**Driverless vehicle that carries pallets between roller conveyors**

**Who needs it**
- An integrator is linking the conveyors of a compressor works. Compressors now cross the hall by forklift.
- The vehicle fetches a pallet from one conveyor, drives to another, matches its height and rolls the pallet off, from either end.

**Load**
- 500 kg with the pallet. A typical compressor weighs 140 kg, is 770 mm long and stands on four feet, 340 × 280 mm apart. It reaches 157 mm past one pair of feet and 273 mm past the other.
- The steel pallet comes with the vehicle: 700 × 500 mm, to suit the conveyors' guides.
- No pallet may leave the deck unless a conveyor is there to take it.

**Site**
- Conveyor roller tops: 710 to 840 mm above the floor, mostly 750.
- At a station: gap between decks 20 to 40 mm, step within 2 mm, sideways error up to 10 mm.
- Aisles: vehicle at most 1,350 × 900 mm, turning within a 1,500 mm circle.
- Floor: joints and dips of 5 mm; 20 mm ground clearance. Indoors, with oil and dust.
- At most 450 kg unladen, for the site's hoist.

**Duty**
- Travel at 1 m/s; full height change within 10 s.
- An 8-hour shift on one charge; recharging within 3 hours, unattended, from the site's 48 V chargers.

**Safety**
- ISO 3691-4 and EN 619. It must also stop for a person lying in its path.
- With a flat battery, people must be able to move it and lower its deck.

**Business**
- 60 a year, at a middle price: cost counts, but not ahead of safety.
- The maker is a sheet-metal and welding shop with light machining. There is no money for moulds or dies, and two fitters build each vehicle.

**Design reasoning**

**What the pallet does to the vehicle**

The hard case isn't 500 kg in the middle. During a transfer the whole load passes over the last roller, 483 mm from the middle. I size the lift and the castors for that; the frames have yet to be checked for it. The second case is a full pallet that runs into its end stop. The third is an emergency stop on an oily floor.

**Turning inside 1,500 mm**

One steered drive wheel with a fixed axle would be cheaper. With the axle 450 mm behind the middle of a 1,350 × 900 body, the front corner sweeps a circle of about 2.4 m. Two driven wheels on the middle axis turn the vehicle about its own centre. The body is 1,186 × 796 mm over the bumpers, with rounded corners, and sweeps about 1,350 mm.

**Keeping grip while the load moves**

Drive wheels fixed to the frame would hang free over a dip. Rockers that share the load with a castor would lose grip whenever the pallet rolls to the wrong end. So the frame stands on four castors, and each drive wheel trails on its own sprung rocker.

The spring is compressed 20 mm at 94 N/mm, which gives 1,880 N. It acts 185 mm from the pivot and the wheel 325 mm, so 1,070 N reaches the tyre. The drive's own weight, about 20 kg, brings that to 1,265 N, wherever the load is. A 5 mm dip changes it by about 150 N.

With about 373 kg of vehicle and 500 kg of load, braking at 1 m/s² takes 873 N. Two tyres give 2,530 N of pressure, so a friction of 0.35 is enough, or 0.39 with both wheels in a dip. Braking forward takes some 300 N off that pressure, because the arms trail, but the castors' rolling resistance about makes up for it.

Each wheel has a 750 W servo and a 25:1 right-angle reducer, rated at 54 N m. On a 200 mm wheel that is 1,080 N for the pair, against 437 N for a start at 0.5 m/s² plus some 170 N of rolling resistance. The peak torque is 160 N m. Top speed is 1.2 m/s.

The rocker arms are 15 mm S355 plate. They turn on ball bearings and meet polyurethane buffers at ±3°, or 17 mm at the wheel.

**Lifting a load that stands at one end**

A scissor lift with 600 mm arms, folded to 150 mm, needs 6.0 / tan 14.5° = 23 kN to start, and its pins' play appears as tilt at the deck's end. Four screw jacks on 600 × 400 mm stand nearer to the load and stay level through one set of shafts.

With 500 kg on the last roller, the near pair carries 7.0 kN, or 3.5 kN a jack of the 10 kN rated. The far pair is pulled upward by 0.9 kN, so every screw head is bolted to the lift frame.

Lifting 500 kg and a 115 kg deck takes 6.0 kN. One braked 750 W servo gives 7.2 kN through 2:1, 6:1 and a 5 mm lead, at an overall efficiency of 0.2. It moves at 21 mm/s. The stroke puts the rollers at 700 to 850 mm.

Jack screws shouldn't take side loads. Four 25 mm hardened posts do, each in one self-aligning ball bush. At the top of the stroke a 3.5 kN push gives each post 875 N at 195 mm, or about 114 MPa at its tapped end.

**Rollers that need no chain tensioners**

One long chain would only brush the tops of the middle sprockets. Loops from roller to roller wrap half of each sprocket. The nine rollers stand 9.5 chain pitches apart, so a loop on 17 teeth has exactly 36 links and needs no tensioner. Only the motor's chain is adjusted, by sliding the motor.

The 200 W gear motor gives 25 N m, or 830 N at the surface of a 60 mm roller, and 0.19 m/s. If only two rollers carried the whole load at mid-span, their 2 mm tubes would see about 74 MPa. The last roller, alone under it during a transfer, would see 148 MPa, against the 235 MPa at which S235 yields.

HDPE rails guide the pallet. They stand 520 mm apart and open to 542 mm at the mouth, so a 500 mm pallet may enter 21 mm aside. HDPE grows far more than steel when warm, so each rail is fixed at its middle screw and slotted by ±2 mm at the others.

**Stopping a pallet without breaking a motor**

Zinc-plated rollers can't hold an oily pallet by their brake alone, so a blade stands at each end. At full roller speed the pallet carries 9 J. Its rubber buffer takes that in about 15 mm, with a peak near 1.2 kN, and the rollers can add 1.7 kN at peak torque. I rate the stop at 3.5 kN; the real peak is to be tested, since the rollers still push while the buffer gives. At their full push it would be 1.7 + √(1.7² + 1.2²) = 3.8 kN, and more as the 26 mm of rubber runs out, so the roller drive is held to 10 N m, or 330 N, while the blade ahead is up. The peak is then 0.33 + √(0.33² + 1.2²) = 1.6 kN, in 20 mm of the rubber if it gives evenly. The cap holds along the whole deck, since a pallet comes at full speed only if the sensor that slows it has failed. Whether 330 N still draws a full pallet up a 2 mm step is to be tested.

A stop by the wheels' brakes alone could slide an oily pallet along the deck to its blade, perhaps with more than the buffer's 9 J. So before the vehicle travels, the rollers bring the pallet up against the blade that will lead, where it has no room to gain speed. The vehicle then starts at no more than 0.5 m/s², so that a friction of 0.05 keeps the pallet there.

The pallet's four rests stand 58 mm off its middle, because the compressor reaches further past one pair of feet. It overhangs each end by 35 mm, and at a stop it stays 38 mm behind the bumper. With its feet in the middle it would overhang one end by 93 mm, and stand 20 mm beyond the bumper. Turned round, it fits the same pins, but overhangs one end by 151 mm and can stand 78 mm beyond the bumper. So an arrow painted on the pallet, not in the model yet, has to show where its longer end belongs.

The 40 × 10 mm S355 blade floats on its motor's shaft and leans on a plate 1 mm behind it, so the shaft isn't bent. The blade sees 150 MPa where it leaves that plate, and the 30 mm cross beam about 208 MPa in bending. A small worm gear motor of 3.5 N m swings the blade, which needs about 0.3 N m.

**Seeing people, and sparing fingers**

Two scanners in opposite corners look out through a slot, 257 mm above the floor. That is too high for someone lying down, so another looks out of each end at 148 mm. From 1.2 m/s, with 0.15 s of response, the vehicle stops in 0.18 + 0.72 = 0.90 m. Sliding at a friction of 0.25 it needs about 1.2 m, and at 0.15 about 1.8 m. The field is 2.0 m.

The lowered lift frame stays 25 mm above the pedestal, even at its hard stop. A strip beside each end roller leaves 2.6 to 4.5 mm, under the 5 mm of EN 619.

**Sixty a year without moulds**

The frames are S235 tube and laser-cut plate, welded. Welding distorts them, so castor pads, post sockets and jack holes are machined afterwards. Most covers are laser-cut, folded and painted. Guide rails and lamp lenses are routed from plate; the button niches and scanner hoods are printed. Motors, reducers, jacks, castors, scanners and battery are bought.

**Cables, building and service**

The electrics sit on one aluminium plate with a cable aisle down its middle. The wheel motors' cables hang free for the rockers' swing. One 25 mm conduit feeds a junction box on the lift frame.

Rockers, electrics, lift and deck are built as units on the bench, then stacked from the floor up. Side panels lift off keyholes with the deck lowered, and the battery slides out at the front, once the end skirt and the low scanner there are off. A knob on each servo lifts its brake. A 13 mm hexagon winds the lift by hand, at 1.2 turns a millimetre.

**Check against the brief**

- Payload 500 kg: met by calculation for lift and jacks. The frames' stresses with the load at one end have yet to be worked out. With the rollers' torque capped, the pallet stops come to an estimated 1.6 kN of 3.5. The castors come to an estimated 350 kg of 400 in the worst stop. A proof load and a full-speed stop are to be tested.
- Conveyor heights: met, 700 to 850 mm. Step within 2 mm: to be tested under an end load.
- Station gap: met, but the bumper stands 18 mm beyond the deck, so 2 mm remain at the smallest gap if the station reaches down that far, which the integrator has to tell us. Sideways error: met for a pallet coming in, 21 mm; going out it depends on the station's guides, to be tested.
- Size and turning: met, 1,186 × 796 mm and about 1,350 mm.
- Unladen mass: budgeted at 320 kg, while the pieces add up to about 373 kg. Both are under 450; to be weighed.
- Speed and height change: met, 1.2 m/s and 7.1 s.
- Floor: clearance met, 25 mm. Grip over 5 mm joints is to be tested. Oil and dust: not shown for the electrics, which are cooled through open slots; a filter or sealed cases must be worked out.
- Shift: 48 V × 50 Ah allows 300 W on average over 8 hours; to be tested. Recharging takes 2 hours at 25 A, through 40 A contacts, if the site's chargers give that much; the buyer has still to be asked.
- Pallet: met, 700 × 500 mm, with a pin for each foot of the compressor. Keeping it on the deck: the blades hold it; that they drop only at a station is to be tested. Handover from either end: not met at the rear, since only the front has the data link that tells of a waiting conveyor. The rear needs one too.
- Moving and lowering by hand: possible, once both side skirts are off to reach the wheels' knobs, and a pedestal panel, at middle heights also the header above it, and the guard behind to reach the lift; the push that a full load needs is to be tested. Stopping for a person lying down: not met beside a turning vehicle, to be tested ahead of it. Safety standards: to be tested.
- No moulds or dies: met. Price and fitters' hours: not costed.

Weak spots, and what they call for:
- The low scanners cover the ends, not the sides, so a turning vehicle can strike someone lying beside it. Each side needs a low scanner too; a place near the wheel from which it sees the whole side has to be worked out.
- On a floor with a friction below about 0.14, a loaded stop from full speed is longer than the 2.0 m field. Before a vehicle runs among people, its longest stop is measured on the site's oiliest floor, and the field is lengthened if it doesn't reach past that.
- In reverse and empty, a stop by the brakes alone may briefly lift the front castors. Weaker wheel brakes must prevent that; how weak, with a full load still to stop, has to be worked out.
- Only the painted arrow keeps a compressor from being set on its pallet the wrong way round, 78 mm beyond the bumper. Whoever loads the pallets must be taught to heed it.

**Not yet fit to meet people**

The low scanners at the sides, the weaker wheel brakes and the rear's data link aren't in the model that follows, and all three hold up its release.

design.py (build123d, millimetres) builds the pieces and their assembly, and ends with product, the parts list, where each made piece names the folder of its shop programs. Its other words: bodies: what moves as one, the first standing still; joins: how the copies of a body hold; joints: a tree, each at 0 in the pose drawn; stops: copies that meet at the end of a range; couples: gears, screws, belts and cables; rolls: how it runs on the floor; springs: their two ends; cables: drawn only; order: each copy with the way it comes from, and how far; show: about six seconds of the product at work; along: threaded on before the wire is fixed; carries: the load of its use; yearly: how many are made in a year; spec: the ratings, loads, sizes and flows of such a product; drives: what moves each axis; tools: tool points with their payload. Part 1 of 5:

FILE: design.py
"""Lifting roller AGV: a differential chassis with sprung drive wheels, a four-jack lift and a chain-driven roller deck."""

import math

from build123d import *


# ---- Threads and stock
PITCH = {3: 0.5, 4: 0.7, 5: 0.8, 6: 1, 8: 1.25, 10: 1.5, 12: 1.75}  # metric coarse
CLEAR = {3: 3.4, 4: 4.5, 5: 5.5, 6: 6.6, 8: 9, 10: 11, 12: 13.5}  # clearance holes
CLINCH_HOLE, CLINCH_BODY = {4: 5.4, 5: 6.4, 6: 8.7}, {4: (7.9, 2), 5: (8.7, 2), 6: (11, 4)}  # self-clinching nuts
RIVET_HOLE, RIVET_HEAD, RIVET_LONG, RIVET_THREAD = {4: 6, 6: 9}, {4: 0.5, 6: 0.6}, {4: 10, 6: 13.9}, {4: 4.5, 6: 6.5}  # rivet nuts
SINK = 9  # countersink for ISO 10642 M4
END_THREAD = 20  # depth of the M10 in the ends of shafts and posts
SHEET = 1.5  # steel covers
TUBE, TUBE_R = 40, 4  # square tube of the frames and its corners
HEAVY_WALL, LIGHT_WALL, VENT = 3, 2, 4  # tube walls; vent of a closed tube
SIDES = (-1, 1)

# ---- Chassis, outside
LENGTH, WIDTH, CORNER = 1150, 760, 90
CORNER_X, CORNER_Y = LENGTH / 2 - CORNER, WIDTH / 2 - CORNER
GROUND, BASE_T = 25, 8
BASE_TOP = GROUND + BASE_T
SLOT_LOW, SLOT_HIGH = 240, 280  # the scanners look out between skirt and lid
LID_T, LID_Z = 6, SLOT_HIGH + RIVET_HEAD[4]  # a person who steps on its corner bends it by half of the gap over a scanner
LID_TOP = LID_Z + LID_T
SEAM_X, SEAM_GAP = 430, 1  # where side and end skirts meet
SKIRT_LOW, ARCH_TOP, ARCH_FOOT, ARCH_CROWN = 52, 108, 350, 250  # the arch over the kick panel: heights, half lengths
KICK_TOP, KICK_LONG = 135, 804
KICK_SCREWS = [(x, 122) for x in (-ARCH_CROWN, 0, ARCH_CROWN)]
SKIRT_SCREW_Z, SKIRT_SCREW_OFF = (75, 215), 13
HORN = 15  # the closed corners run on by this beyond their curve
BUMPER_H, BUMPER_T, BUMPER_SCREW_Z = 30, 18, 44
BUMPER_SCREW_Y, BUMPER_SCREW_X, BUMPER_LEAD_Y = (-250, 0, 250), 470, 80
LAMP_Z, LAMP_H, LAMP_PROUD = 117, 25, 2.5
LAMP_EAR, LAMP_WALL, LAMP_LAND = 20, 10, 42  # ears behind the skirt, wall, half width of the hollow
LAMP_BACK = (CORNER - SHEET - LAMP_WALL - LAMP_EAR) / math.sqrt(2)
LAMP_BOARD, LAMP_BOARD_HOLES, BOARD_T = (112, 24), [(-50, 0), (50, 0)], 1.6
BUTTON_Z, BUTTON_ANGLE, BUTTON_HOLE = 240, 45, 22.3  # emergency stops
NICHE_FLOOR, NICHE_H, NICHE_WALL = 58, 60, 3  # each stands in a niche, its head 11 behind the bumper; the floor is from the corner's centre
NICHE_OPEN, NICHE_SCREW, NICHE_WIDE, INSERT = 22, 28, 34, (5, 8)  # angles to each side: opening, screws, outside; M4 heat-set insert
FITTING_Z, FITTING_HOLES = 90, [(-72, 0), (72, 0)]  # charging contacts and station link
FITTING_CASE, FITTING_DEEP, FITTING_FACE = (160, 60), 14, (124, 46)  # they lie behind the skirt, flush in a window
SCANNER_OUT, SCANNER, SCANNER_BODY, SCANNER_HEAD = 33, 80, 53, 70  # from the corner's centre; side, height, window
HAT_T, HAT_IN, HAT_H, HAT_W, HAT_FOOT = 2, 84, 57, 36, 22  # bracket of scanners and camera
HAT_UNIT_HOLES, HAT_FOOT_HOLES = [(-28, 0), (28, 0)], [(-56, 0), (56, 0)]
# One more scanner hangs head down in the middle of each end, and sees the 200 mm of a person who lies on the floor, ISO 3691-4
LOW_SCANNER_X, LOW_HAT_H, SCANNER_PLANE = 530, 16, 21  # its axis; its bracket; from a scanner's body to its beam
LOW_SLOT, HOOD_WALL, HOOD_BOSS, HOOD_SCREWS = (230, 32), 3, 12, [(-85, 24), (85, 24)]  # it looks out 68 degrees to each side

# ---- Base frame
RAIL_Y, RAIL_LONG, POST_X = 140, 1090, 300
OUTRIGGER_LONG, TOP_RAIL_LONG = 205, 960
PAD, PAD_T, FOOT_T, PAD_HOLES, DOWEL = (120, 50), 12, 10, [(-42, 0), (42, 0)], 8  # seats of the pedestal frame
RAIL_TOP, TOP_RAIL_TOP = BASE_TOP + TUBE, SLOT_LOW - FOOT_T - PAD_T
POST_LONG = TOP_RAIL_TOP - TUBE - RAIL_TOP
STAY, STAY_T, STAY_Y, KICK_STAY_X = (50, 202), 5, 200, 135  # flats that carry the skirts and back the kick panels
BATTERY, BATTERY_X = (430, 220, 165), 255
BATTERY_FRONT, BATTERY_EAR_Z, TRAY_T, TRAY_H = BATTERY_X + BATTERY[0] / 2, 105, 2, 36

# ---- Running gear
WHEEL_D, WHEEL_W, TRACK = 200, 60, 660
AXLE_Z = WHEEL_D / 2
WHEEL_PCD, WHEEL_PILOT, WHEEL_WEB = 63, 40, 12  # hub face: 6 M8 on 63, pilot 40 H7
GEAR, GEAR_W, GEAR_Y, GEAR_NOSE, GEAR_OUT = 120, 110, 240, 115, 80  # wheel reducer: body, place, motor face, hub face
GEAR_HOLES = [(x, y) for x in (-45, 45) for y in (-45, 45)]
SERVO, SERVO_LONG, SERVO_PILOT, SERVO_PCD, SERVO_SHAFT = 80, 165, 70, 90, 19  # 80 mm servo flange
SERVO_PLUGS, SERVO_PLUG_H = (50, 140), 18  # power and encoder plugs behind the flange
WHEEL_WELL, FLANGE_WELL = 96, (56, 88)  # the base plate lets a wheel and its motor's flange sink until the buffer bears
SERVO_RELEASE = 107  # from the flange to the wing knob that lifts the brake by hand
CASTOR_X, CASTOR_Y, CASTOR_H, CASTOR_D, CASTOR_TRAIL, CASTOR_WELL = 470, 260, 128, 100, 30, 184
CASTOR_HOLES = [(x, y) for x in (-30, 30) for y in (-40, 40)]  # castor plate, 4 M8 on 80 x 60
PIVOT_X, ROCK = 325, 3  # the frame stands on four castors; each drive wheel trails a pivot on its rocker, and swings 17 up or down
ARM_T, ARM_PAD_T, ARM_EYE = 15, 10, 32  # plate of rockers and castor brackets, their pads, and the metal round a pivot
HUB_D, HUB_NECK, HUB_LONG = 45, 36, 76  # the pin's shoulder stands against the arm
SEAT_K5, SEAT_M7 = 0.01, 0.02  # by these a turning ring is tight on its pin, or in its bore
PIVOT_BEARING = (25, 32, 40, 47, 12)  # 6005: bore, inner ring, outer ring, outside, width
SEAT_T, SEAT_W, SEAT_H, SEAT_FOOT, SEAT_FOOT_T, SEAT_SCREW = 24, 58, 37, 102, 17, 42
SEAT_PAD, SEAT_PAD_T, SEAT_NOTCH = (SEAT_FOOT, 30), 10, (DOWEL + 0.02, 8)  # a dowel in the pad sets the toe, and lets the seat find its bearing
PIVOT_Z = RAIL_TOP + SEAT_PAD_T + SEAT_H
GEAR_DOWELS, SHORT_DOWEL = [(-45, 0), (45, 0)], 16
BUFFER_D, BUFFER_H, BUFFER_STUD, BUFFER_X = 20, 15, 18, 140  # polyurethane buffers: one under a rocker here, one over its wheel
BUFFER_LOW, BUFFER_HIGH = RAIL_TOP + RIVET_HEAD[6] + BUFFER_H, SLOT_LOW - RIVET_HEAD[6] - BUFFER_H  # their free ends
SPRING_WIRE, SPRING_D, SPRING_COILS = 8, 50, 6  # a spring of 94 N/mm presses each rocker down
SPRING_FREE, SPRING_FITTED = 110, 90  # 1880 N at the spring and 1265 N at the tyre, whatever the load and its place
SPRING_Y, PERCH_W, PERCH_T, PERCH_HOLE = CASTOR_Y + (HUB_LONG + SEAT_T) / 2, 60, 12, 35  # it stands on a perch at the pivot's height
SPRING_PAD, SPRING_POST, SPRING_WASHER = (55, 30, 20), (14, 30), (14, 58, 6)  # a screw draws a washer, DIN 1052 M12, down on a post
SPRING_FOOT, SPRING_TOP = RAIL_TOP + SPRING_PAD[2], PIVOT_Z + SPRING_FITTED

# ---- Pedestal
PEDESTAL, PEDESTAL_W, PEDESTAL_TOP = 860, 580, 560  # the lowered lift frame leaves 25 over the rim for fingers, ISO 13854
RING, FLOOR_T = 940, 2  # tube ring behind the slot, and the slot's floor
LOW_PLANE = SLOT_LOW - FLOOR_T - LOW_HAT_H - SCANNER_BODY - SCANNER_PLANE
LID_OPEN = (770, 490)
LID_END_SCREWS, LID_SIDE_SCREWS = (-180, 0, 180), (-200, 200)
RETURN, RIM, SILL = 75, 16, 37  # flanges of the end panels
SILL_SCREWS = [(PEDESTAL / 2 - 25, y) for y in (-240, 240)]
SIDE_PANEL_TOP, PANEL_LIFT, PANEL_SCREW_X = 515, 4, 375  # the panel lifts off its keyholes and comes out under the lowered deck
HEADER_LOW = SIDE_PANEL_TOP + PANEL_LIFT + 1
PANEL_SCREWS, PANEL_PINS, HEADER_SCREWS = ([(side * PANEL_SCREW_X, z) for side in SIDES for z in zs] for zs in ((348, 495), (440,), (538,)))
KEYHOLE_PIN, KEYHOLE = (6.4, 3.5, 6), (4.5, 6.6)  # body, neck and head of a pin; its slot and eye
HANDLE, HANDLE_CUT, HANDLE_DEEP, HANDLE_T = (116, 62), (84, 44), 18, 2
HANDLES, HANDLE_HOLES = [(-250, 480), (250, 480)], [(-51, 0), (51, 0)]
SCREEN, SCREEN_CUT, SCREEN_Z = (200, 146), (170, 116), 450  # 7 inch touch panel
SCREEN_HOLES = [(x, y) for x in (-92, 92) for y in (-65, 65)]
CONTROL_Z, CONTROL_Y, RELEASE_Y = 345, 190, 140  # buttons, fan, sounder and isolator; the brakes' release button
FAN, FAN_HOLES = 80, [(x, y) for x in (-35.75, 35.75) for y in (-35.75, 35.75)]  # 80 mm fan
SMALL_HOLES, SMALL_CUT = [(x, y) for x in (-27, 27) for y in (-27, 27)], 54  # sounder, isolator and charge socket
CHARGE_SOCKET_Y, CHARGE_POLES = 107, (-16, 16, 0)  # for a charger's cable, when the battery is too flat to dock; plus, minus, pilot
ANTENNA, ANTENNA_STUD, ANTENNA_Y = (48, 22), (16, 14), -120  # a dome on each end of the pedestal, outside the steel

# ---- Lift
LIFT_DOWN, LIFT_UP, OVERRUN = 50, 100, 5  # stroke from the height of the conveyors; the hard stops lie beyond
JACK_PLATE, JACK_PLATE_T, JACK_Z = (800, 510), 12, 460
BAR, BAR_T, BAR_HOLES = (50, 340), 10, (-95, -35, 35, 95)  # caps of the legs
LEG_LONG = JACK_Z - JACK_PLATE_T - BAR_T - SLOT_HIGH
JACK_X, JACK_Y, WORM_OFF, WORM_Z = 300, 200, 35, 45
JACK_SCREW, JACK_LEAD, JACK_RATIO, JACK_LONG, JACK_PCD = 28, 5, 6, 273, 50  # Tr28 x 5
JACK_HOLES = [(x, y) for x in (-38, 38) for y in (-70, 38)]
LINE_Y = JACK_Y - WORM_OFF
BOX, BOX_FOOT_T, BOX_NOSE = 90, 12, 100  # bevel boxes and lift reducer
BOX_HOLES = [(x, y) for x in (-55, 55) for y in (-32, 32)]
LINE_D, BOX_STUB, JACK_STUB, LINE_GAP = 16, 76, 78, 16
HAND_FLATS, HAND_LONG, HAND_OUT = 13, 18, 78  # a hexagon on the near bevel box winds the lift by hand, 1.2 turns a mm
COUPLING, JAW_GAP, JAW_ANGLE = (40, 25), 2, 30  # hub of a jaw coupling, size 19; room before a jaw, and its width
LINK_LONG = JACK_X - JACK_STUB - BOX_STUB - 2 * LINE_GAP
KEY, KEY_LONG, KEY_DEEP, KEY_FROM_END = 5, 20, 3, 13  # DIN 6885 A 5 x 5 x 20
GUIDE_X, GUIDE_Y, GUIDE_D, BUSH = 355, 70, 25, (40, 58)  # one self-aligning ball bush 25 x 40 x 58 for each post
SLEEVE_D, SLEEVE_FLANGE, SLEEVE_FLANGE_T, SLEEVE_PILOT, SLEEVE_PCD = 52, 80, 13, 8, 66
SLEEVE_FREE, SLEEVE_FLOAT = 35, 0.5  # bore under the bush; a sleeve shifts by this each way to its post before it is screwed tight
BUSH_GROOVE, BUSH_CLIP = (42.5, 1.85), 1.75  # DIN 472 40 x 1.75
STOP_COLLAR, SOCKET, SOCKET_DEEP = (48, 8), (50, 28), 20
LIFT_Z, CHANNEL, CHANNEL_T, CHANNEL_X = 640, (150, 35), 5, 325  # underside of the lift frame
CHANNEL_FLOOR = LIFT_Z + CHANNEL_T
CHANNEL_CUT = (276, 22)  # from here outward the flanges are only so high, clear of slack chains
SLEEVE_TOP, COLLAR_TOP = LIFT_Z - LIFT_DOWN - OVERRUN, JACK_Z - SLEEVE_PILOT - LIFT_UP - OVERRUN
GUIDE_LONG = CHANNEL_FLOOR + SOCKET_DEEP - COLLAR_TOP
CHEEK, CHEEK_T, CHEEK_Z, CHEEK_HOLES = (158, 38), 8, 649, [(-45, 6), (45, 6)]  # ends of the lift frame
SHIM_T = 1  # the welded frames are made short of the deck and packed out, with 0.5 to 1.5 as measured
DECK_PIN, DECK_PIN_SPIGOT, DECK_PIN_Z = (14, 8), 10, 662  # the deck rests by four pins in notches of the cheeks
TIE, TIE_Y, TIE_Z = (40, 20), 120, 660
GUARD, GUARD_T, GUARD_LOW = (812, 530), 1.2, 445  # two ends hang from the lift frame, and two sides are screwed to them
GUARD_RETURN, GUARD_TAB, GUARD_SIDE, GUARD_RIB = 84, (66, 25), 700, (410, 12)  # a side passes the pedestal's opening, its ribs the jack plate
GUARD_SCREWS = [(x, side * 251) for side in SIDES for x in (340, 378)]
GUARD_SIDE_SCREWS = [(side * 336, z) for side in SIDES for z in (465, 540)]  # the lowered lift leaves all four in the opening
BRACKET_T, SENSOR_D, SENSOR_LONG, LIMIT_X, LIMIT_Z, LIMIT_Y, FLAG_X = 3, 12, 50, 358, 555, 13, 385  # limit switches
LIMIT_TRIP, LIMIT_SET = 2, 5  # they are set in their slots, which allow this each way, to trip so far beyond the stroke
LIMIT_HOLES, FLAG_HOLES = [(338, -13), (338, 13)], [(366, -13), (366, 13)]
HARNESS_BOX, HARNESS_X, HARNESS_Z = (190, 80, 55), -150, 630  # it hangs outside the near tie, its lid toward the pedestal's opening
HARNESS_HOLES, HARNESS_FLOOR = [(x, y) for x in (-87, 87) for y in (-30, 30)], 8  # its screws sit in wells, outside the lid's seal
HANGER, HANGER_T, HANGER_LEG = (190, 76), 5, 16
GLANDS, GLAND_LONG = [(-24 + 11.5 * k, (3, -23)[k % 2], 20 if k == 5 else 15) for k in range(9)], 20  # eight M12 and one M16: place, flats
CONDUIT, CONDUIT_NUT, CONDUIT_AT = 25, (34, 25), (-58, -10)  # of 19 bore; its fitting on the back of the box, beside the glands
CONDUIT_SLACK = 65  # its loop begins this far beyond the elbow: it is 500 long between the fittings
ELBOW_AT, ELBOW_R, ELBOW_FLANGE, ELBOW_HOLES = (-70, -95), 30, (66, 36), [(-25, 0), (25, 0)]  # it leads through the jack plate
ROOF, ROOF_T, ROOF_EDGE = (870, 533), 1.5, 8  # it sheds what falls between the rollers
BOSS, BOSS_Y, BOSS_THREAD = (30, 40), 135, 24  # four bosses carry it; eye bolts DIN 580 M12 in place of its screws hoist the vehicle
ROOF_Z = CHANNEL_FLOOR + BOSS[1]

# ---- Roller deck
DECK_W, DECK_LOW, DECK_TOP, DECK_T = 700, 580, 770, 2
ROLLER_TOP, ROLLER_D, ROLLERS = 750, 60, 9
ROLLER_Z = ROLLER_TOP - ROLLER_D / 2
CHAIN, CHAIN_ROLLER, TEETH, TOOTH_W = 12.7, 8.51, 17, 7.2  # 08B
SPROCKET_R = CHAIN / 2 / math.sin(math.pi / TEETH)
ROLLER_PITCH, DRIVE_CENTRES = 9.5 * CHAIN, 7.5 * CHAIN
ROLLER_X = [(k - ROLLERS // 2) * ROLLER_PITCH for k in range(ROLLERS)]
ROWS = (288, 310)  # the two planes of the chains
BETWEEN, SIDE_T, SIDE_LOW, SIDE_FLANGE = 650, 3, 590, 22  # side frames
SIDE_TOP = DECK_TOP - 2 * DECK_T
CHEEK_Y, ROLLER_HOLE = BETWEEN / 2 - SHIM_T - CHEEK_T, 10.2  # the close holes keep the chains' centres within 0.2
ROLLER_BEARING = (20, 28.6, 38.4, 47, 14)  # 6204
ROLLER_END, ROLLER_BEARING_Y, TUBE_FROM, TUBE_TO = 318, 302, -290, 268  # along the roller
ROLLER_SPACER, LEAD_IN = (20.2, 28, 8.5), 0.8  # set against its bearing by a screw, 0.5 short of the side frame; chamfer of the shafts
GUIDE_GAP, GUIDE_H, GUIDE_LEAD = 520, 20, (75, 11)  # between the guide rails, their height and lead-in: a pallet enters up to 21 aside
HOUSING_Y = GUIDE_GAP / 2 + GUIDE_LEAD[1] + 1  # the chains' housing stays behind the lead-in
GUIDE_SCREWS = [(x, -338) for x in (-480, -240, 0, 240, 480)]
GUIDE_FLOAT = 2  # the middle screw locates a rail; at the others it grows and shrinks by this each way, in slots
GUIDE_BORE, WASHER = (19, 8), (6.4, 18, 1.6)  # ISO 7093 M6 and its counterbore
COVER_SCREW_Z, COVER_STANDOFF = 688, 20
END_TOP, END_LEDGE = 742, 43  # end plates
FINGER_GAP, LIP, LIP_GAP = 25, (40, 2), 4  # the deck passes the pedestal this wide of it, and rubber lips close the gap
END_SCREWS = [(y, z) for y in (-306, 306) for z in (630, 695)]
MOTOR_Y, MOTOR, MOTOR_PILOT, MOTOR_PCD, MOTOR_SHAFT = 269, 62, 50, 70, 14  # 60 mm gearhead flange
MOTOR_SKEW = 5 * 360 / TEETH - 90  # the drive chain hangs five teeth from the level
MOTOR_X = ROLLER_X[-1] + DRIVE_CENTRES * math.sin(math.radians(MOTOR_SKEW))
MOTOR_Z = ROLLER_Z - DRIVE_CENTRES * math.cos(math.radians(MOTOR_SKEW))
MOTOR_LONG, MOTOR_PLATE_T, TENSION = 215, 6, 3  # the motor slides by this each way to tension its chain
STANDOFF = BETWEEN / 2 - MOTOR_Y - MOTOR_PLATE_T
MOTOR_POSTS = [(464, 609), (447, 657), (556, 609), (556, 653)]
SHIELD_POSTS = [(x, 655) for x in (-545, -230, 230, 420)]
DROP_X = PEDESTAL / 2 + FINGER_GAP  # nothing hangs below the lift frame nearer to the pedestal's ends
SHIELD_END, GUARD_GAP = 435, 2.5  # the shield meets the motor's plate here; guards keep this far from what they enclose
BLADE_X, BLADE_Z, BLADE_T, BLADE_TOP, BLADE_W = 520, 640, 10, 785, 40  # pallet stops
BLADE_WASHER, BLADE_PLAY, STOP_PLATE_T, ANVIL_T = (8.4, 24, 2), 1, 5, 6  # ISO 7093 M8 behind the blade's foot; plates
WORM_FACE, ANVIL_X = BLADE_X - BLADE_WASHER[2] - STOP_PLATE_T, BLADE_X + BLADE_T + BLADE_PLAY
WORM_SHAFT, WORM_FLAT, WORM_HOLES = 8, 3, [(x, y) for x in (-35, 13) for y in (-15, 15)]  # face of the 58 x 40 gear motor
BLADE_FLOAT, BLADE_SWITCH, BLADE_SWITCH_NOSE = 0.12, (16, 34), 5.5  # the blade's play on its shaft; the switch that sees it upright
STOP_SPACER_D, STOP_REACH = 16, 50  # two of the three spacers end the blade's swing, this far along it
STOP_SIDE = (BLADE_W + STOP_SPACER_D) / 2
STOP_POSTS = [(STOP_SIDE, STOP_REACH), (-STOP_REACH, -STOP_SIDE), (STOP_SIDE, -STOP_SIDE)]
STOP_TUBE, STOP_BEAM_Z, STOP_CHEEK, STOP_CHEEK_HOLES = 30, 719, (36, 80), [(0, -28), (0, 28)]  # beam behind each stop
STOP_BEAM_X = ANVIL_X + ANVIL_T + STOP_TUBE / 2
FILLER_X, FILLER_T, FILLER_W = 512, 4, 536  # a strip on each beam leaves 2.6 to 4.5 at the end roller, under the 5 of EN 619
FILLER_SLOT, FILLER_PLAY = 113, 1.5  # the blade swings through it, this far to the side
EYE_X, EYE_Z, EYE_HOLES = (ROLLER_X[6] + ROLLER_X[7]) / 2, 723, [(0, -32), (0, -52)]  # pallet sensors
END_EYE_Y, END_EYE_NOSE = 100, STOP_TUBE + 1

# ---- Electrical plate: each unit's case, and its place
PANEL, PANEL_T, PANEL_BOLT_X, EAR, EAR_T = (460, 480), 5, 215, 12, 4
PANEL_TOP, AISLE = TOP_RAIL_TOP + RIVET_HEAD[6] + PANEL_T, 60  # the cables run down the middle
UNITS = {
    "Servo drive": ((50, 150, 100), 1, (-170, -108, -46)),
    "Roller drive": ((36, 110, 80), 1, (8,)),
    "Bus block": ((44, 70, 50), 1, (60,)),
    "Contactor": ((44, 50, 62), 1, (115, 170)),
    "Computer": ((150, 120, 55), -1, (-120,)),
    "Safety controller": ((68, 100, 76), -1, (0,)),
    "Converter": ((50, 130, 40), -1, (70,)),
}
TERMINAL_H = 6  # plugs and terminal blocks stand out of a case by this
TERMINALS = {  # each unit's blocks: (x, y, wide, long) on top, and (x, z, wide, high) toward the aisle
    "Servo drive": ([(0, 10, 14, 56), (0, -36, 14, 14), (-8, -62, 12, 12), (8, -62, 12, 12)], [(14, 65, 12, 50), (0, 79, 12, 24), (-14, 64, 12, 20)]),
    "Roller drive": ([(0, 0, 14, 12), (0, -29, 14, 12), (-4, -43, 20, 12)], [(0, 62, 24, 18)]),
    "Bus block": ([(-12, 11, 14, 44), (12, 11, 14, 44), (0, -21, 40, 16)], [(0, 22, 36, 16)]),
    "Computer": ([(52, -46, 16, 14), (-60, -10, 14, 30), (-60, 38, 14, 14), (10, 40, 10, 10), (30, 40, 10, 10)],
                 [(50, 34, 16, 14), (30, 41, 16, 14), (-60, 23, 14, 12), (-45, 36, 14, 12)]),
    "Safety controller": ([(24, -30, 12, 26), (-10, -37, 22, 12), (-20, 0, 12, 26), (0, 22, 60, 12), (0, 38, 60, 12)],
                          [(0, z, 64, 9) for z in (38, 52, 65)] + [(-4, 26, 14, 14)]),
    "Converter": ([(0, -50, 40, 14), (0, 20, 40, 14)], []),
}
FUSE, FUSE_AT, RESISTOR, RESISTOR_AT = (30, 70, 34), (140, 200), (28, 50, 16), (140, 158)
RELAY, RELAY_AT, CHARGE_AT = (28, 28, 36), (8, 217), (60, 197)  # precharge relay and charge contactor
IO_BOARD, IO_AT, IO_STANDOFF = (90, 140), (153, -140), 8
IO_HOLES = [(x, y) for x in (-40, 40) for y in (-65, 25, 65)]
IO_PLUGS = {"deck": (-38, 45), "computer": (-38, 8), "safety": (-38, -10), "supply": (-38, -44), "fan": (38, 52), "sounder": (38, 38),
            **{f"lamp {k + 1}": (38, 10 - 18 * k) for k in range(4)}}
LAMP_PLUG, PLUG_H = (0, 6.4), 7

# ---- Pallet and load
PALLET, PALLET_X, PALLET_T, PALLET_CORNER, RUNNER = (700, 500), -103, 5, 20, (50, 25)
PALLET_BUFFER, BUFFER_BACK, BUFFER_HOLES = (140, 20, 30), 4, [(-55, 0), (55, 0)]  # it takes 9 J at the rollers' full speed in 15 mm
PALLET_NOTCH = (90, 22)  # the plate is cut back over each buffer
PALLET_FRAME = (PALLET[0] - 2 * PALLET_BUFFER[2], PALLET[1] - 10)  # the tubes stand back, so that only the plate's edge meets the rails
PALLET_TOP = ROLLER_TOP + RUNNER[1] + PALLET_T
REST, REST_PIN = (70, 15), 20
RESTS = [(x, y) for x in (-215, 125) for y in (-140, 140)]  # 58 off the pallet's middle, so that the compressor overhangs each end by 35
CRANK = 180  # the compressor's axis above its feet

LOW, HIGH = (Align.CENTER, Align.CENTER, Align.MIN), (Align.CENTER, Align.CENTER, Align.MAX)
ALONG_X, ALONG_Y, FLIP = Rot(0, 90, 0), Rot(-90, 0, 0), Rot(180, 0, 0)  # these turn +z to +x, to +y and to -z
TURNS = [Rot(0, 0, 0), Rot(0, 0, 180)]  # the vehicle is the same after half a turn


# ======== Sketches and patterns


def on(place, points):
    """Places at points (u, v) of a plane or a place."""
    place = place.location if isinstance(place, Plane) else place
    return [place * Pos(*point) for point in points]


def ring_of(pcd, count, start=45):
    turns = [math.radians(start + 360 * k / count) for k in range(count)]
    return [(pcd / 2 * math.cos(a), pcd / 2 * math.sin(a)) for a in turns]


def quarters(x, y):
    return [(sx * x, sy * y) for sy in SIDES for sx in SIDES]


def outline(plane, corners):
    """A closed outline through corners (u, v), or (u, v, radius) where it is rounded."""
    with BuildSketch(plane) as sketch:
        Polygon(*[corner[:2] for corner in corners], align=None)
        for u, v, radius in (corner for corner in corners if len(corner) == 3):
            fillet(sketch.vertices().sort_by_distance((u, v))[0], radius)
    return sketch.sketch


def mirrored(corners):
    """The whole of an outline that is symmetric about its v axis."""
    return corners + [(-u, *rest) for u, *rest in reversed(corners)]


def folded(plane, path, t, radius=None):
    """The section of a folded sheet: path runs along one face, and the metal lies to its left."""
    radius, points = radius or t, [Vector(point) for point in path]
    lefts = [Vector(a.Y - b.Y, b.X - a.X).normalized() for a, b in zip(points, points[1:])]
    near, far = [], []
    for point, a, b in zip(points, lefts[:1] + lefts, lefts + lefts[-1:]):
        other, turn = point + (a + b) * t / (1 + a.dot(b)), round(a.cross(b).Z, 6)
        near.append((point.X, point.Y, *([radius + t * (turn > 0)] if turn else [])))
        far.append((other.X, other.Y, *([radius + t * (turn < 0)] if turn else [])))
    return outline(plane, near + far[::-1])


def half_section(corners):
    """Corners (radius, z) of a turned piece."""
    return outline(Plane.XZ, corners)


def blind_thread(d, deep):
    """The room of a tapped hole below z = 0: the thread, three pitches of core hole and the drill's point."""
    core, floor = round(d - PITCH[d], 1) / 2, deep + 3 * PITCH[d]
    with BuildPart() as hole:
        revolve(half_section([(0, 1), (d / 2, 1), (d / 2, -deep), (core, -deep), (core, -floor), (0, -floor - 0.6 * core)]))
    return hole.part


def box_tube(long, wall, section=(TUBE, TUBE), holes=()):
    """A length of tube along x about its middle, with holes (x, diameter) in its top wall."""
    with BuildPart() as tube:
        with BuildSketch(Plane.YZ):
            RectangleRounded(*section, TUBE_R)
            RectangleRounded(section[0] - 2 * wall, section[1] - 2 * wall, TUBE_R - wall, mode=Mode.SUBTRACT)
        extrude(amount=long / 2, both=True)
        for x, d in holes:
            with Locations((x, 0, section[1] / 2)):
                Hole(d / 2, wall + 1)
    return tube.part


def flat_plate(size, t, holes, corner=4):
    """A plate on z = 0 about its middle; holes: {diameter: points}."""
    with BuildPart() as plate:
        with BuildSketch():
            RectangleRounded(*size, corner) if corner else Rectangle(*size)
            for d, points in holes.items():
                with Locations(*points):
                    Circle(d / 2, mode=Mode.SUBTRACT)
        extrude(amount=t)
    return plate.part


# ======== Base frame, welded

PIVOTS = [Pos(PIVOT_X, side * CASTOR_Y, PIVOT_Z) for side in SIDES]
SEATS = [pivot * turn * Pos(0, -HUB_LONG / 2) for pivot in PIVOTS for turn in TURNS]
SEAT_HOLES = [(-SEAT_SCREW, 0), (SEAT_SCREW, 0)]
SEAT_FEET = on(Pos(0, -SEAT_T / 2, SEAT_FOOT_T - SEAT_H), SEAT_HOLES)
SEAT_PADS = [seat * Pos(0, -SEAT_T / 2, -SEAT_H - SEAT_PAD_T) for seat in SEATS]
CAMERA = Pos(0, 0, BASE_TOP + HAT_H) * Rot(0, 0, 90) * FLIP


def make_base_plate():
    gear_in = GEAR_Y - GEAR_W / 2 - 7
    with BuildPart() as plate:
        with BuildSketch():
            RectangleRounded(LENGTH, WIDTH, CORNER)
            with Locations(*quarters(CASTOR_X, CASTOR_Y)):
                Circle(CASTOR_WELL / 2, mode=Mode.SUBTRACT)
            Circle(35, mode=Mode.SUBTRACT)  # the camera looks through here
            with Locations((BATTERY_X, 0)):
                RectangleRounded(360, 160, 20, mode=Mode.SUBTRACT)  # closed by the battery tray
            with Locations(*[(-205, side * 270) for side in SIDES]):
                RectangleRounded(180, 150, 20, mode=Mode.SUBTRACT)  # air for the motors
            with Locations(*[(-GEAR_NOSE, side * GEAR_Y) for side in SIDES]):
                RectangleRounded(*FLANGE_WELL, 4, mode=Mode.SUBTRACT)
        extrude(amount=BASE_T)
        for side in SIDES:  # wells of wheel and reducer, open to the side so that a wheel comes straight off
            corners = [(-75, gear_in, 8), (70, gear_in, 8), (70, 290, 8), (WHEEL_WELL, 290, 8), (WHEEL_WELL, WIDTH),
                       (-WHEEL_WELL, WIDTH), (-WHEEL_WELL, 294, 6), (-75, 294, 6)]
            extrude(outline(Plane.XY, [(x, side * y, *r) for x, y, *r in corners]), BASE_T, dir=(0, 0, 1), mode=Mode.SUBTRACT)
        with Locations(*on(CAMERA, HAT_FOOT_HOLES)):
            Hole(4 / 2, AXLE_Z)
    return plate.part


def make_floor_rail():
    return box_tube(RAIL_LONG, HEAVY_WALL)


def make_outrigger():
    middle = RAIL_Y + (TUBE + OUTRIGGER_LONG) / 2  # for a buffer's nut, and for the tap or reamer of a pad to run out
    return box_tube(OUTRIGGER_LONG, HEAVY_WALL, holes=[(CASTOR_Y - middle, RIVET_HOLE[6]), (SPRING_Y - middle, CLEAR[12])])


def make_frame_post():
    return box_tube(POST_LONG, HEAVY_WALL, holes=[(0, VENT)])


def make_top_rail():
    return box_tube(TOP_RAIL_LONG, HEAVY_WALL, holes=[(side * PANEL_BOLT_X, RIVET_HOLE[6]) for side in SIDES])


def make_frame_pad():
    return flat_plate(PAD, PAD_T, {10: PAD_HOLES, DOWEL: [(0, 0)]})


def make_seat_pad():
    return flat_plate(SEAT_PAD, SEAT_PAD_T, {DOWEL: [(0, 0), *SEAT_HOLES]})  # the dowel, between two M8


def make_skirt_stay():
    middle = BASE_TOP + STAY[1] / 2
    return flat_plate(STAY, STAY_T, {5: [(side * SKIRT_SCREW_OFF, z - middle) for side in SIDES for z in SKIRT_SCREW_Z]}, corner=2)


def make_castor_bracket():
    inside, top, pad = RAIL_Y - TUBE / 2, TOP_RAIL_TOP - TUBE, CASTOR_H + ARM_PAD_T
    corners = [(inside, RAIL_TOP), (inside + TUBE, RAIL_TOP), (CASTOR_Y - 62, pad, 12), (CASTOR_Y + 25, pad), (CASTOR_Y + 25, pad + 12, 4),
               (CASTOR_Y - 45, top, 40), (inside, top)]
    with BuildPart() as bracket:  # it stands between floor rail and top rail, and reaches out over a castor
        extrude(outline(Plane.XZ, corners), ARM_T / 2, both=True)
        with Locations(*on(Plane.XZ, [(RAIL_Y, BATTERY_EAR_Z)])):
            Hole(8 / 2)  # the front pair holds the battery
    return bracket.part


def make_castor_pad():
    return flat_plate((86, 104), ARM_PAD_T, {8: CASTOR_HOLES}, corner=10)


def make_spring_pad():
    with BuildPart() as pad:
        Box(*SPRING_PAD, align=LOW)
        Hole(12 / 2)
    return pad.part


def make_battery_tray():
    x, y = BATTERY[0] / 2, BATTERY[1] / 2 + 1 + TRAY_T
    with BuildPart() as tray:
        extrude(folded(Plane.YZ.offset(-x), [(-y, TRAY_H), (-y, 0), (y, 0), (y, TRAY_H)], TRAY_T), 2 * x - 2)
        extrude(folded(Plane.XZ, [(-x - 2 * TRAY_T, TRAY_H), (-x - 2 * TRAY_T, 0), (0, 0)], TRAY_T), y - 3 * TRAY_T, both=True)
    return tray.part


# ======== Rockers, about their pivots, and their springs


def meets_buffer(lever, high, side):
    """Height over its pivot of a face that, at the end of the swing, meets a buffer under it (side -1) or over it (1)."""
    return round(high * math.cos(math.radians(ROCK)) - side * (lever + BUFFER_D / 2) * math.sin(math.radians(ROCK)), 1)


def make_rocker_arm():
    drive, lever, back = AXLE_Z + GEAR / 2 + ARM_PAD_T - PIVOT_Z, PIVOT_X - BUFFER_X, GEAR / 2 + 7 - PIVOT_X
    rest, hump = meets_buffer(lever, BUFFER_LOW - PIVOT_Z, -1), meets_buffer(PIVOT_X, BUFFER_HIGH - PIVOT_Z, 1)
    corners = [(-PIVOT_X - 40, drive), (back, drive, 5), (back, drive - 25, 20), (-lever - 30, rest, 30), (-75, rest, 40),
               (-25, -ARM_EYE, 30), (ARM_EYE, -ARM_EYE, 30), (ARM_EYE, ARM_EYE, 30), (-lever + 40, 44, 150), (back + 15, hump, 30),
               (-PIVOT_X - 22, hump, 10), (-PIVOT_X - 40, drive + 20, 10)]
    with BuildPart() as arm:
        extrude(outline(Plane.XZ, corners), ARM_T / 2, both=True)
        with Locations(Plane.XZ):
            Hole(HUB_NECK / 2 + 0.1)
    return arm.part


def make_spring_perch():
    half, root = PERCH_W / 2, CASTOR_Y + ARM_T / 2 - SPRING_Y
    with BuildPart() as perch:
        extrude(outline(Plane.XY, mirrored([(half, root), (half, half, 20)])), PERCH_T)
        Hole(PERCH_HOLE / 2)
    return perch.part


def make_wheel_spring():
    return make_ring(SPRING_D - 2 * SPRING_WIRE, SPRING_D, SPRING_FITTED)


def make_spring_post():
    return make_ring(*SPRING_POST, SPRING_TOP - SPRING_FOOT)


def make_drive_pad():
    return flat_plate((GEAR - 4, GEAR_W + 4), ARM_PAD_T, {CLEAR[8]: GEAR_HOLES, DOWEL: GEAR_DOWELS})


def make_pivot_pin():
    bore, ring, *_, wide = PIVOT_BEARING
    shoulder, end, seat = HUB_LONG / 2, HUB_LONG / 2 + wide + 2, (bore + SEAT_K5) / 2
    thick, thin = ([(0, end), (seat - 1, end), (seat, end - 1), (seat, shoulder), (ring / 2, shoulder), (ring / 2, shoulder - 2),
                    (d / 2 - 1, shoulder - 2), (d / 2, shoulder - 3)] for d in (HUB_D, HUB_NECK))
    step = [(HUB_D / 2, ARM_T / 2), (HUB_NECK / 2, ARM_T / 2)]
    with BuildPart() as pin:
        revolve(half_section(thick + step + [(x, -z) for x, z in reversed(thin)]))  # two seats for 6005, k5
    return pin.part


def seat_outline():
    r, foot = SEAT_W / 2, SEAT_FOOT_T - SEAT_H
    return outline(Plane.XZ, mirrored([(SEAT_FOOT / 2, -SEAT_H), (SEAT_FOOT / 2, foot, 2), (r, foot, 5.5), (r, r + 2, 20)]))


def seat_notch():
    x, deep = SEAT_NOTCH[0] / 2, SEAT_NOTCH[1]
    return outline(Plane.XZ, mirrored([(x, -SEAT_H - deep, 3.1), (x, deep - SEAT_H, 3.1)]))


def make_pivot_seat():
    *_, shoulder, outside, wide = PIVOT_BEARING
    with BuildPart() as seat:
        extrude(seat_outline(), SEAT_T)
        extrude(seat_notch(), SEAT_T, mode=Mode.SUBTRACT)
        with Locations(Plane.XZ.reverse()):
            CounterBoreHole(shoulder / 2 + 0.5, outside / 2, wide)  # 6005, H7
        chamfer(seat.faces().sort_by(Axis.Y)[-1].inner_wires()[0].edges(), 0.5)
        with Locations(*SEAT_FEET):
            Hole(CLEAR[8] / 2)
    return seat.part


# ======== Skirts, lamps and lid

SIDE_FACE, END_FACE = Plane.XZ.offset(WIDTH / 2), Plane.YZ.offset(LENGTH / 2)
END_SIDES = [Plane((0, side * WIDTH / 2, 0), (1, 0, 0), (0, side, 0)) for side in SIDES]
SIDE_SKIRT_SCREWS = on(SIDE_FACE, [(side * (SEAM_X - SKIRT_SCREW_OFF), z) for side in SIDES for z in SKIRT_SCREW_Z])


def round_end(ys, x, z):
    """Places on the end skirt, facing out: at ys across its end, and at x on both of its sides."""
    return on(END_FACE, [(y, z) for y in ys]) + [Pos(x, 0, z) * side.location for side in END_SIDES]


END_SKIRT_SCREWS = [at for z in SKIRT_SCREW_Z for at in round_end([side * (STAY_Y - SKIRT_SCREW_OFF) for side in SIDES], SEAM_X + SKIRT_SCREW_OFF, z)]
LAMP_SCREWS = round_end([side * (CORNER_Y - LAMP_EAR / 2 - 1) for side in SIDES], CORNER_X - LAMP_EAR / 2 - 1, LAMP_Z)
BUMPER_SCREWS = round_end(BUMPER_SCREW_Y, BUMPER_SCREW_X, BUMPER_SCREW_Z)
LAMPS = [Pos(CORNER_X, side * CORNER_Y, LAMP_Z - LAMP_H / 2) * Rot(0, 0, 45 * side - 45) for side in SIDES]
LAMP_SEAT = Rot(0, 0, 45) * Pos(LAMP_BACK, 0, LAMP_H / 2) * Plane.YZ.location
NICHE = Pos(CORNER_X, CORNER_Y, BUTTON_Z) * Rot(0, 0, BUTTON_ANGLE)
BUTTON = NICHE * Plane.YZ.offset(NICHE_FLOOR).location
NICHE_SCREWS = [Rot(0, 0, side * NICHE_SCREW) * Plane.YZ.offset(CORNER).location for side in SIDES]
FITTING = END_FACE.location * Pos(0, FITTING_Z)
SCANNER_AT = Pos(CORNER_X, -CORNER_Y, SLOT_LOW - FLOOR_T - HAT_H) * Rot(0, 0, 45) * Pos(0, -SCANNER_OUT)
LOW_SCANNER_AT = Pos(LOW_SCANNER_X, 0, SLOT_LOW - FLOOR_T - LOW_HAT_H) * Rot(0, 0, -90)
LOW_EYE = END_FACE.location * Pos(0, LOW_PLANE)
LID_SCREWS = ([(side * (RING - TUBE) / 2, y) for side in SIDES for y in LID_END_SCREWS]
              + [(x, side * (PEDESTAL_W - TUBE) / 2) for side in SIDES for x in LID_SIDE_SCREWS])


def wedge(plane, start, angle):
    """The plan of a niche: from its floor outward, with sides that point to the corner's centre."""
    return outline(plane, [(x, side * x * math.tan(math.radians(angle))) for side in SIDES for x in (start, CORNER + 10)[::-side]])


def make_side_skirt():
    end = SEAM_X - SEAM_GAP / 2
    corners = [(ARCH_CROWN, ARCH_TOP, 120), (ARCH_FOOT, SKIRT_LOW, 90), (end, SKIRT_LOW), (end, SLOT_LOW)]
    with BuildPart() as skirt:
        extrude(outline(SIDE_FACE, mirrored(corners)), -SHEET)
        with Locations(*SIDE_SKIRT_SCREWS, *on(SIDE_FACE, KICK_SCREWS)):
            Hole(CLEAR[5] / 2)
    return skirt.part


def make_kick_panel():
    face = SIDE_FACE.offset(-SHEET)
    with BuildPart() as panel:
        extrude(outline(face, mirrored([(KICK_LONG / 2, BASE_TOP + 0.5, 2), (KICK_LONG / 2, KICK_TOP, 8)])), -SHEET)
        with Locations(*on(face, KICK_SCREWS)):
            Hole(CLINCH_HOLE[5] / 2)
    return panel.part


def make_end_skirt():
    x, y, seam, radius = LENGTH / 2, WIDTH / 2, SEAM_X + SEAM_GAP / 2, CORNER - SHEET
    with BuildPart() as skirt:
        extrude(folded(Plane.XY.offset(BASE_TOP), [(seam, -y), (x, -y), (x, y), (seam, y)], SHEET, radius), SLOT_LOW - BASE_TOP)
        horn = [(x, CORNER_Y - HORN), (x, y), (CORNER_X - HORN, y)]  # the corner without a scanner is closed up to the lid
        extrude(folded(Plane.XY.offset(SLOT_LOW), horn, SHEET, radius), SLOT_HIGH - SLOT_LOW - 0.5)
        with Locations(*LAMPS):
            with Locations((-2, -2, -0.3)):
                Box(2 * CORNER, 2 * CORNER, LAMP_H + 0.6, align=Align.MIN, mode=Mode.SUBTRACT)
        extrude(wedge(Plane(NICHE), NICHE_FLOOR, NICHE_OPEN), NICHE_H / 2, both=True, mode=Mode.SUBTRACT)
        with BuildSketch(Plane(FITTING)):
            RectangleRounded(FITTING_FACE[0] + 2, FITTING_FACE[1] + 2, 5)
        with BuildSketch(Plane(LOW_EYE)):
            RectangleRounded(*LOW_SLOT, 4)
        extrude(amount=-SHEET, mode=Mode.SUBTRACT)
        holes = {CLEAR[5]: END_SKIRT_SCREWS + on(FITTING, FITTING_HOLES), 8: on(END_FACE, [(BUMPER_LEAD_Y, BUMPER_SCREW_Z)]),
                 CLEAR[4]: LAMP_SCREWS + BUMPER_SCREWS + on(LOW_EYE, HOOD_SCREWS) + [NICHE * at for at in NICHE_SCREWS]}
        for d, places in holes.items():
            with Locations(*places):
                Hole(d / 2, 8)
    return skirt.part


def make_lamp_lens():
    inside, outside, ear = CORNER - SHEET, CORNER + LAMP_PROUD, -LAMP_EAR
    with BuildPart() as lens:
        with BuildSketch() as plan:
            with BuildLine():
                rim = CenterArc((0, 0), outside, 2.5, 85)
                Polyline(rim @ 1, (-0.6, inside), (ear, inside), (ear, inside - LAMP_WALL),
                         (inside - LAMP_WALL, ear), (inside, ear), (inside, -0.6), rim @ 0)
            make_face()
            with BuildSketch(mode=Mode.SUBTRACT) as hollow:  # the LEDs shine across it
                Circle(outside - LAMP_WALL)
                Rectangle(2 * outside, 2 * LAMP_LAND, rotation=45, mode=Mode.INTERSECT)
                fillet(hollow.vertices(), 5)
            fillet([plan.vertices().sort_by_distance(root)[0] for root in ((0, inside), (inside, 0))], 3.5)
        extrude(amount=LAMP_H)
        with Locations(Pos(inside, ear / 2 - 1, LAMP_H / 2) * ALONG_X, Pos(ear / 2 - 1, inside, LAMP_H / 2) * ALONG_Y):
            add(blind_thread(4, 10), mode=Mode.SUBTRACT)
        with Locations(*on(LAMP_SEAT * FLIP, LAMP_BOARD_HOLES)):
            add(blind_thread(3, 8), mode=Mode.SUBTRACT)
    return lens.part


def make_lamp_board():
    return flat_plate(LAMP_BOARD, BOARD_T, {3.2: LAMP_BOARD_HOLES}, corner=2)


def make_stop_collar():
    with BuildPart() as collar:  # a niche that lies against the inside of the skirt's curve
        Cylinder(CORNER - SHEET - 0.1, NICHE_H + 2 * NICHE_WALL)
        extrude(wedge(Plane.XY, NICHE_FLOOR - NICHE_WALL, NICHE_WIDE), NICHE_H, both=True, mode=Mode.INTERSECT)
        extrude(wedge(Plane.XY, NICHE_FLOOR, NICHE_OPEN), NICHE_H / 2, both=True, mode=Mode.SUBTRACT)
        with Locations(Plane.YZ):
            Hole(BUTTON_HOLE / 2 + 0.1)
        with Locations(*NICHE_SCREWS):
            Hole(INSERT[0] / 2, SHEET + INSERT[1] + 1.5)
    return collar.part


def hat(high):
    """A bracket with its crown on z = 0, and two feet."""
    x, toe = HAT_IN / 2 + HAT_T, HAT_IN / 2 + HAT_FOOT
    path = [(-toe, high - HAT_T), (-x, high - HAT_T), (-x, 0), (x, 0), (x, high - HAT_T), (toe, high - HAT_T)]
    with BuildPart() as bracket:
        extrude(folded(Plane.XZ, path, HAT_T), HAT_W / 2, both=True)
        with Locations(*HAT_UNIT_HOLES, *HAT_FOOT_HOLES):
            Hole(CLEAR[4] / 2)
    return bracket.part


def make_sensor_bracket():
    with BuildPart() as bracket:
        add(hat(HAT_H))
        Hole(12)  # for the camera's lens
    return bracket.part


def make_low_scanner_bracket():
    return hat(LOW_HAT_H)

def make_scanner_hood():
    (wide, high), deep, throat = LOW_SLOT, LENGTH / 2 - SHEET - LOW_SCANNER_X, SCANNER_HEAD / 2 + 3
    with BuildPart() as hood:  # a funnel from the scanner's window to the slot in the skirt shuts off what lies behind
        Box(deep, wide + 2 * HOOD_WALL, high + 2 * HOOD_WALL, align=(Align.MIN, Align.CENTER, Align.CENTER))
        with Locations(*on(Plane.YZ, HOOD_SCREWS)):
            Box(HOOD_BOSS, HOOD_BOSS, deep, align=LOW)
        funnel = [(0, -throat - 1), (deep, -wide / 2), (deep, wide / 2), (0, throat + 1)]
        extrude(outline(Plane.XY, funnel), high / 2, both=True, mode=Mode.SUBTRACT)
        Hole(throat)
        with Locations(*on(Plane.YZ.offset(deep), HOOD_SCREWS)):
            Hole(INSERT[0] / 2, INSERT[1] + 1.5)
    return hood.part


def make_chassis_lid():
    with BuildPart() as lid:
        with BuildSketch():
            RectangleRounded(LENGTH, WIDTH, CORNER)
            RectangleRounded(*LID_OPEN, 10, mode=Mode.SUBTRACT)
            with Locations(*[at for turn in TURNS for at in on(turn, SILL_SCREWS)]):
                Circle(CLINCH_HOLE[5] / 2, mode=Mode.SUBTRACT)
        extrude(amount=LID_T)
        with Locations(*on(Plane.XY.offset(LID_T), LID_SCREWS)):
            CounterSinkHole(CLEAR[4] / 2, SINK / 2, counter_sink_angle=90)
    return lid.part


# ======== Pedestal frame, welded, and its panels


def make_slot_floor():
    with BuildPart() as floor:
        with BuildSketch():
            RectangleRounded(LENGTH - 2 * SHEET - 1, WIDTH - 2 * SHEET - 1, CORNER - SHEET - 0.5)
            RectangleRounded(RING - TUBE, 2 * CASTOR_Y + BUFFER_D + 8, 10, mode=Mode.SUBTRACT)
            with Locations(*[(side * (CORNER_X + 51), side * (CORNER_Y + 51)) for side in SIDES]):
                RectangleRounded(120, 120, 10, mode=Mode.SUBTRACT)  # room for the stop buttons
        extrude(amount=FLOOR_T)
        with Locations(*[turn * SCANNER_AT for turn in TURNS]):
            Hole(SCANNER_HEAD / 2 + 2, SLOT_LOW)
        with Locations(*[turn * at for turn in TURNS for at in (SCANNER_AT, LOW_SCANNER_AT)]):
            with Locations(*HAT_FOOT_HOLES):
                Hole(CLINCH_HOLE[4] / 2, SLOT_LOW)
    return floor.part


def make_ring_side():
    with BuildPart() as tube:
        add(box_tube(RING, LIGHT_WALL, holes=[(x, RIVET_HOLE[4]) for x in LID_SIDE_SCREWS]))
        with Locations(Pos(0, (PEDESTAL_W - TUBE) / 2 - CASTOR_Y, -TUBE / 2) * FLIP):
            Hole(RIVET_HOLE[6] / 2, LIGHT_WALL + 1)  # for the buffer over a wheel
    return tube.part


def make_ring_end():
    return box_tube(PEDESTAL_W - 2 * TUBE, LIGHT_WALL, holes=[(y, RIVET_HOLE[4]) for y in LID_END_SCREWS])


def make_cross_tube():
    return box_tube(PEDESTAL_W - 2 * TUBE, LIGHT_WALL, holes=[(0, VENT)])


def make_frame_foot():
    return flat_plate(PAD, FOOT_T, {CLEAR[10]: PAD_HOLES, DOWEL + 0.5: [(0, 0)]})  # the dowels only lead the frame to its screws


def make_leg():
    return box_tube(LEG_LONG, LIGHT_WALL, holes=[(0, VENT)])


def make_leg_bar():
    return flat_plate(BAR, BAR_T, {10: [(0, y) for y in BAR_HOLES]})


PEDESTAL_SIDE, PEDESTAL_END = Plane.XZ.offset(PEDESTAL_W / 2), Plane.YZ.offset(PEDESTAL / 2)
HANDLE_AT = on(PEDESTAL_SIDE, HANDLES)
SCREEN_AT = PEDESTAL_END.location * Pos(0, SCREEN_Z)
SOUNDER_AT, FAN_AT, CHARGE_SOCKET_AT, ISOLATOR_AT, ANTENNA_AT = on(
    PEDESTAL_END, [(y, CONTROL_Z) for y in (-CONTROL_Y, 0, CHARGE_SOCKET_Y, CONTROL_Y, ANTENNA_Y)])
PUSH_HOLES = [(y, CONTROL_Z) for y in (-CONTROL_Y, CONTROL_Y, RELEASE_Y)]  # reset, start and brake release


def make_panel_header():
    y = -PEDESTAL_W / 2
    with BuildPart() as header:
        extrude(folded(Plane.YZ, [(y + RIM + 4, PEDESTAL_TOP), (y, PEDESTAL_TOP), (y, HEADER_LOW)], SHEET), PEDESTAL / 2, both=True)
        with Locations(*on(PEDESTAL_SIDE, HEADER_SCREWS)):
            Hole(CLEAR[6] / 2, 4)
    return header.part


def make_side_panel():
    y = -PEDESTAL_W / 2
    with BuildPart() as panel:
        extrude(outline(PEDESTAL_SIDE, mirrored([(PEDESTAL / 2, LID_TOP + 2 * SHEET), (PEDESTAL / 2, SIDE_PANEL_TOP - 2 * SHEET)])), -SHEET)
        extrude(folded(Plane.YZ, [(y + RIM, SIDE_PANEL_TOP), (y, SIDE_PANEL_TOP), (y, LID_TOP), (y + RIM, LID_TOP)], SHEET),
                PEDESTAL / 2 - RETURN - 3, both=True)
        with BuildSketch(PEDESTAL_SIDE):
            with Locations(*HANDLES):
                RectangleRounded(HANDLE_CUT[0] + 0.6, HANDLE_CUT[1] + 0.6, 4)
                with Locations(*HANDLE_HOLES):
                    Circle(CLINCH_HOLE[4] / 2)
            with Locations(*PANEL_SCREWS):
                Circle(CLEAR[6] / 2)
            with Locations(*PANEL_PINS):
                Circle(KEYHOLE_PIN[0] / 2)
        extrude(amount=-SHEET, mode=Mode.SUBTRACT)
    return panel.part


def end_panel(openings):
    """An end of the pedestal: a face with two returns for the side panels, a rim above and a sill below."""
    x, y = PEDESTAL / 2, PEDESTAL_W / 2 - SHEET
    with BuildPart() as panel:
        extrude(folded(Plane.XY.offset(LID_TOP + 2 * SHEET), [(x - RETURN, -y), (x, -y), (x, y), (x - RETURN, y)], SHEET),
                PEDESTAL_TOP - LID_TOP - 4 * SHEET)
        extrude(folded(Plane.XZ, [(x - SILL, LID_TOP), (x, LID_TOP), (x, PEDESTAL_TOP), (x - RIM, PEDESTAL_TOP)], SHEET), y - RIM - 4, both=True)
        extrude(openings, -SHEET, mode=Mode.SUBTRACT)
        with Locations(ANTENNA_AT):
            Hole(ANTENNA_STUD[0] / 2 + 0.25, 4)
        with Locations(*on(Plane.XZ, PANEL_SCREWS[2:] + HEADER_SCREWS[1:])):
            Hole(CLINCH_HOLE[5] / 2)
        with BuildSketch(Plane.XZ):  # a keyhole in each return
            with Locations(PANEL_PINS[1]):
                SlotCenterPoint((0, PANEL_LIFT / 2), (0, 0), KEYHOLE[0])
                with Locations((0, PANEL_LIFT)):
                    Circle(KEYHOLE[1] / 2)
        extrude(amount=y, both=True, mode=Mode.SUBTRACT)
        with Locations(*on(Plane.XY.offset(LID_TOP), SILL_SCREWS)):
            Hole(CLEAR[5] / 2, 4)
    return panel.part


def make_control_panel():
    with BuildSketch(PEDESTAL_END) as openings:  # screen, three buttons and the air inlet
        with Locations((0, SCREEN_Z)):
            RectangleRounded(SCREEN_CUT[0] + 1, SCREEN_CUT[1] + 1, 2)
            with Locations(*SCREEN_HOLES):
                Circle(CLEAR[4] / 2)
        with Locations(*PUSH_HOLES):
            Circle(BUTTON_HOLE / 2)
        with Locations((0, CONTROL_Z - 15)):
            with GridLocations(12, 0, 15, 1):
                SlotOverall(44, 5, rotation=90)
    return end_panel(openings.sketch)


def make_fan_panel():
    with BuildSketch(PEDESTAL_END) as openings:  # sounder, fan, charge socket and isolator
        with Locations((-CONTROL_Y, CONTROL_Z)):
            with GridLocations(0, 8, 1, 5):
                SlotOverall(40, 4)
        with Locations((0, CONTROL_Z)):
            with GridLocations(0, 8, 1, 8):
                SlotOverall(58, 5)
            with Locations(*FAN_HOLES):
                Circle(CLEAR[4] / 2)
        with Locations((CHARGE_SOCKET_Y, CONTROL_Z), (CONTROL_Y, CONTROL_Z)):
            Circle(SMALL_CUT / 2)
        with Locations(*[(y, CONTROL_Z) for y in (-CONTROL_Y, CHARGE_SOCKET_Y, CONTROL_Y)]):
            with Locations(*SMALL_HOLES):
                Circle(CLEAR[4] / 2)
    return end_panel(openings.sketch)
